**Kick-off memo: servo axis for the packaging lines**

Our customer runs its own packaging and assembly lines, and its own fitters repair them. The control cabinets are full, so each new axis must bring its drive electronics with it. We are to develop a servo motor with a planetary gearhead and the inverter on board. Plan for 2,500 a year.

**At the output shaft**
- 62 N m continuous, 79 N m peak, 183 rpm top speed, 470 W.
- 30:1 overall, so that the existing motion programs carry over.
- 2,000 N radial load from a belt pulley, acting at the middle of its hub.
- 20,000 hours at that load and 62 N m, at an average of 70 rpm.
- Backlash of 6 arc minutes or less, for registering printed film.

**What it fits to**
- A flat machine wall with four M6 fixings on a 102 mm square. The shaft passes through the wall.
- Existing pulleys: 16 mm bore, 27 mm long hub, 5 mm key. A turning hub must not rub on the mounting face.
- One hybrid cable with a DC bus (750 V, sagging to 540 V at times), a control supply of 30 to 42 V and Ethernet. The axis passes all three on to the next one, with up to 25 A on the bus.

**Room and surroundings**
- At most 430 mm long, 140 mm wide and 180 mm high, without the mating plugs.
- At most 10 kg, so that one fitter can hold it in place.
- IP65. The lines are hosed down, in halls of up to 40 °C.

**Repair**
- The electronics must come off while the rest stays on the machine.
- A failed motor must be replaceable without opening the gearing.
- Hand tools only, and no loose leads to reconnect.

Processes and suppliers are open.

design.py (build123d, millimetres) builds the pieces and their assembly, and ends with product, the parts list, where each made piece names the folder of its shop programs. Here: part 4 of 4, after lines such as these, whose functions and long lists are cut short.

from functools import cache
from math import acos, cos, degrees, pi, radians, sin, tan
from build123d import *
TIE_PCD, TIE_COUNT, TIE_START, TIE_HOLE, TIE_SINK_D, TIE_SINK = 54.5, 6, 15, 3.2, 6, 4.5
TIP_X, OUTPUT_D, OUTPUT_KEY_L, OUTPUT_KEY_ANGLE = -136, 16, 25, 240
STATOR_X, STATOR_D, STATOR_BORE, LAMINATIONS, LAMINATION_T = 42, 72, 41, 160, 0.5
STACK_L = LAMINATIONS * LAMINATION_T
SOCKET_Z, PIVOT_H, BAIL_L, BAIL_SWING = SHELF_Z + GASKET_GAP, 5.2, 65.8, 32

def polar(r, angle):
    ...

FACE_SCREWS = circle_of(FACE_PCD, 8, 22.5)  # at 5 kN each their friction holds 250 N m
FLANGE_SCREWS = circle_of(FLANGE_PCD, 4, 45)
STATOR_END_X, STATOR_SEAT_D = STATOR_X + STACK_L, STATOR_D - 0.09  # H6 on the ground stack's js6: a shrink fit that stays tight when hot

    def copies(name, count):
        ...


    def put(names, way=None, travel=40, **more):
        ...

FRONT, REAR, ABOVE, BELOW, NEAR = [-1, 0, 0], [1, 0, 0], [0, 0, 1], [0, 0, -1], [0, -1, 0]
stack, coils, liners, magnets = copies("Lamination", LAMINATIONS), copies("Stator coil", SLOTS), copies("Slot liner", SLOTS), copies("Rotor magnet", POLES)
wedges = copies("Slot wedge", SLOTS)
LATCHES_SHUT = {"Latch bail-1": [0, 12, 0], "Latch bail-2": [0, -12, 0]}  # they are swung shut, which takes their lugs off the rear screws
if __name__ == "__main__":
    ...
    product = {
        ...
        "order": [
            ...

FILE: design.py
            {"group": "input", "steps": [put("Input housing-1"), put(["Input bearing inner-1", "Input bearing outer-1"], REAR, 25), put("Input bore clip-1", REAR, 15), put("@hub", REAR, 45),
                                         put("Hub clip-1", FRONT, 20), put("Carrier washer-1", FRONT, 20), put("Body O-ring-3", FRONT, 20)]},
            {"group": "collar", "steps": [put("Clamp collar-1"), put("Clamp screw-1", NEAR, 25)]},
            {"group": "stator", "steps": [put(stack[0]), *[put(sheet, REAR, 5) for sheet in stack[1:]], put("End insulator-1", FRONT, 15), put("End insulator-2", REAR, 15),
                                          put(liners, REAR, 100), put(coils, in_place="wound"), put(wedges, REAR, 100), put("Winding thermistor-1", REAR, 10), put("Star board-1", REAR, 10)]},
            {"group": "rotor", "steps": [put("Motor shaft-1"), put("Rotor core-1", REAR, 165), put("Magnet comb-1", FRONT, 85), put(magnets, REAR, 85), put("Magnet comb-2", REAR, 90),
                                         put("Rotor band-1", in_place="wound")]},
            {"group": "shield", "steps": [put("Rear housing-1"), put("Wave spring-1", FRONT, 20),
                                          put(["Rear bearing inner-1", "Rear bearing outer-1"], FRONT, 20), put("Rear bore clip-1", FRONT, 10)]},
            {"group": "control", "steps": [put("Control board-1"), put(copies("Bus insert", 2), ABOVE, 10), put("Stacking header-1", BELOW, 10), put("Control foil-1", BELOW, 10)]},
            {"group": "power", "steps": [put("Power board-1"), put("Power module-1", BELOW, 10), put("Stacking socket-1", ABOVE, 10)]},
            {"group": "link", "steps": [put("Connector board-1"), put(copies("Socket insert", 2), ABOVE, 10), put(copies("Earth bush", 2), BELOW, 10)]},
            {"group": "drive", "steps": [
                put("Electronics housing-1"), put(copies("IO port", 3), ABOVE, 15), put("Connector foil-1", BELOW, 15), put(copies("Socket gasket", 2), ABOVE),
                *[put([f"{name}-{k}" for name in ("Hybrid socket", "Insert seal", "Latch bail")], ABOVE) for k in (1, 2)], put("@link", BELOW, 45), put(copies("Socket screw", 4), BELOW, 25),
                put("@control", BELOW, 45), put(copies("Board spacer", 4), BELOW, 30), put("@power", BELOW, 15), put(copies("Board screw", 6), BELOW, 15),
                put("Drive socket-1", BELOW, 15), put(copies("Drive socket screw", 2), BELOW, 15)]},
            {"group": "panel", "steps": [put("Service panel-1"), put(copies("Bus port", 2), ABOVE, 15), put(copies("Light pipe", 2), ABOVE, 25)]},
            {"group": "motor", "steps": [
                put("Motor housing-1"), put("@stator", REAR, 160), put("Motor plug-1", ABOVE, 20), put(copies("Motor plug screw", 2), ABOVE, 20),
                put(["Front bearing inner-1", "Front bearing outer-1"], FRONT, 30), put("Front bore clip-1", FRONT, 20), put("@rotor", REAR, 220),
                put("Shaft clip-1", FRONT, 45), put("Motor seal-1", FRONT, 45), put("Motor key-1", ABOVE, 10),
                put("Housing dowel-1", REAR, 15), put("Shield gasket-1", REAR, 10), put("@shield", REAR, 40), put(copies("Rear screw", 4), REAR, 70),
                put("Shield grommet-1", REAR, 70), put(["Encoder body-1", "Encoder shaft-1"], REAR, 60), put("Encoder screw-1", REAR, 55), put(copies("Torque arm screw", 2), REAR, 60),
                put("Lid gasket-1", REAR, 10), put("Rear lid-1", REAR, 10), put(copies("Lid screw", 4), REAR, 15),
                put(["Housing gasket-1", "Thermal pad-1", "Insulating foil-1"], ABOVE, 10), put(copies("Gasket limiter", 4), ABOVE, 10), put("@drive", ABOVE, 20),
                put(copies("Front washer", 2), ABOVE), put(copies("Front housing screw", 2), ABOVE, 55),
                put(copies("Rear washer", 2), ABOVE, aside=LATCHES_SHUT), put(copies("Rear housing screw", 2), ABOVE, 55, aside=LATCHES_SHUT),
                put("Panel gasket-1", ABOVE, 15), put("@panel", ABOVE, 25), put(copies("Panel screw", 4), ABOVE, 15), put([*copies("IO cap", 3), *copies("Bus cap", 2)], ABOVE, 15),
                put("Earth washer-1", ABOVE, 10), put("Earth washer-2", ABOVE, 10), put("Earth screw-1", ABOVE, 15)]},
            put("Output housing-1"), put("Main bearing outer-1", REAR, 45), put("@output stage", REAR, 80), put("Output seal-1", FRONT), put("@middle", REAR, 20), put("@first stage", REAR),
            put("@ring", REAR, 25), put("@input", REAR, 25),
            put(copies("Tie screw", TIE_COUNT), REAR, 70), put("@collar", REAR, 20), put("Collar pin-1", NEAR, 20), put("Adapter-1", REAR, 25), put(copies("Adapter screw", 4), REAR, 30),
            put("@motor", REAR), *[put(f"Flange screw-{k + 1}", path=[[22, 0, 0], [0, y, 0]]) for k, (y, _) in enumerate(FLANGE_SCREWS)], put("Access plug-1", NEAR, 15),
            put("Mounting plate-1", FRONT), put(copies("Plate screw", len(FACE_SCREWS)), FRONT, 25), put("Output key-1", [0, *polar(1, OUTPUT_KEY_ANGLE)], 4),
        ],
        "show": [{"move": {"near latch": BAIL_SWING, "far latch": BAIL_SWING}, "seconds": 0.8}, {"move": {"output": 360}, "seconds": 2}, {"move": {"output": 270}, "seconds": 0.8},
                 {"move": {"output": 0}, "seconds": 1.6}, {"move": {"near latch": 0, "far latch": 0}, "seconds": 0.8}],
        "stands": False, "mounted": ["Mounting plate-1"], "part_of": "packaging machine",
        "carries": [{"on": ["Output shaft-1"], "newtons": 2000}],
        "tolerances": {"Lamination": {"features": [{"at": [STATOR_D / 2, 0, LAMINATION_T / 2], "size": "js6"}]},
                       "Motor housing": {"features": [{"at": [STATOR_X + STACK_L / 2, 0, 0], "d": STATOR_SEAT_D, "size": "H6"}]}},
        # The mass is an estimate: 5.5 kg for motor and electronics, and 3 kg for gearhead, adapter and plate.
        "spec": {"grams": 8500, "volts": 750, "watts": 470, "ip": 65, "loads": [{"joint": "output", "newton_metres": 79}]},
    }
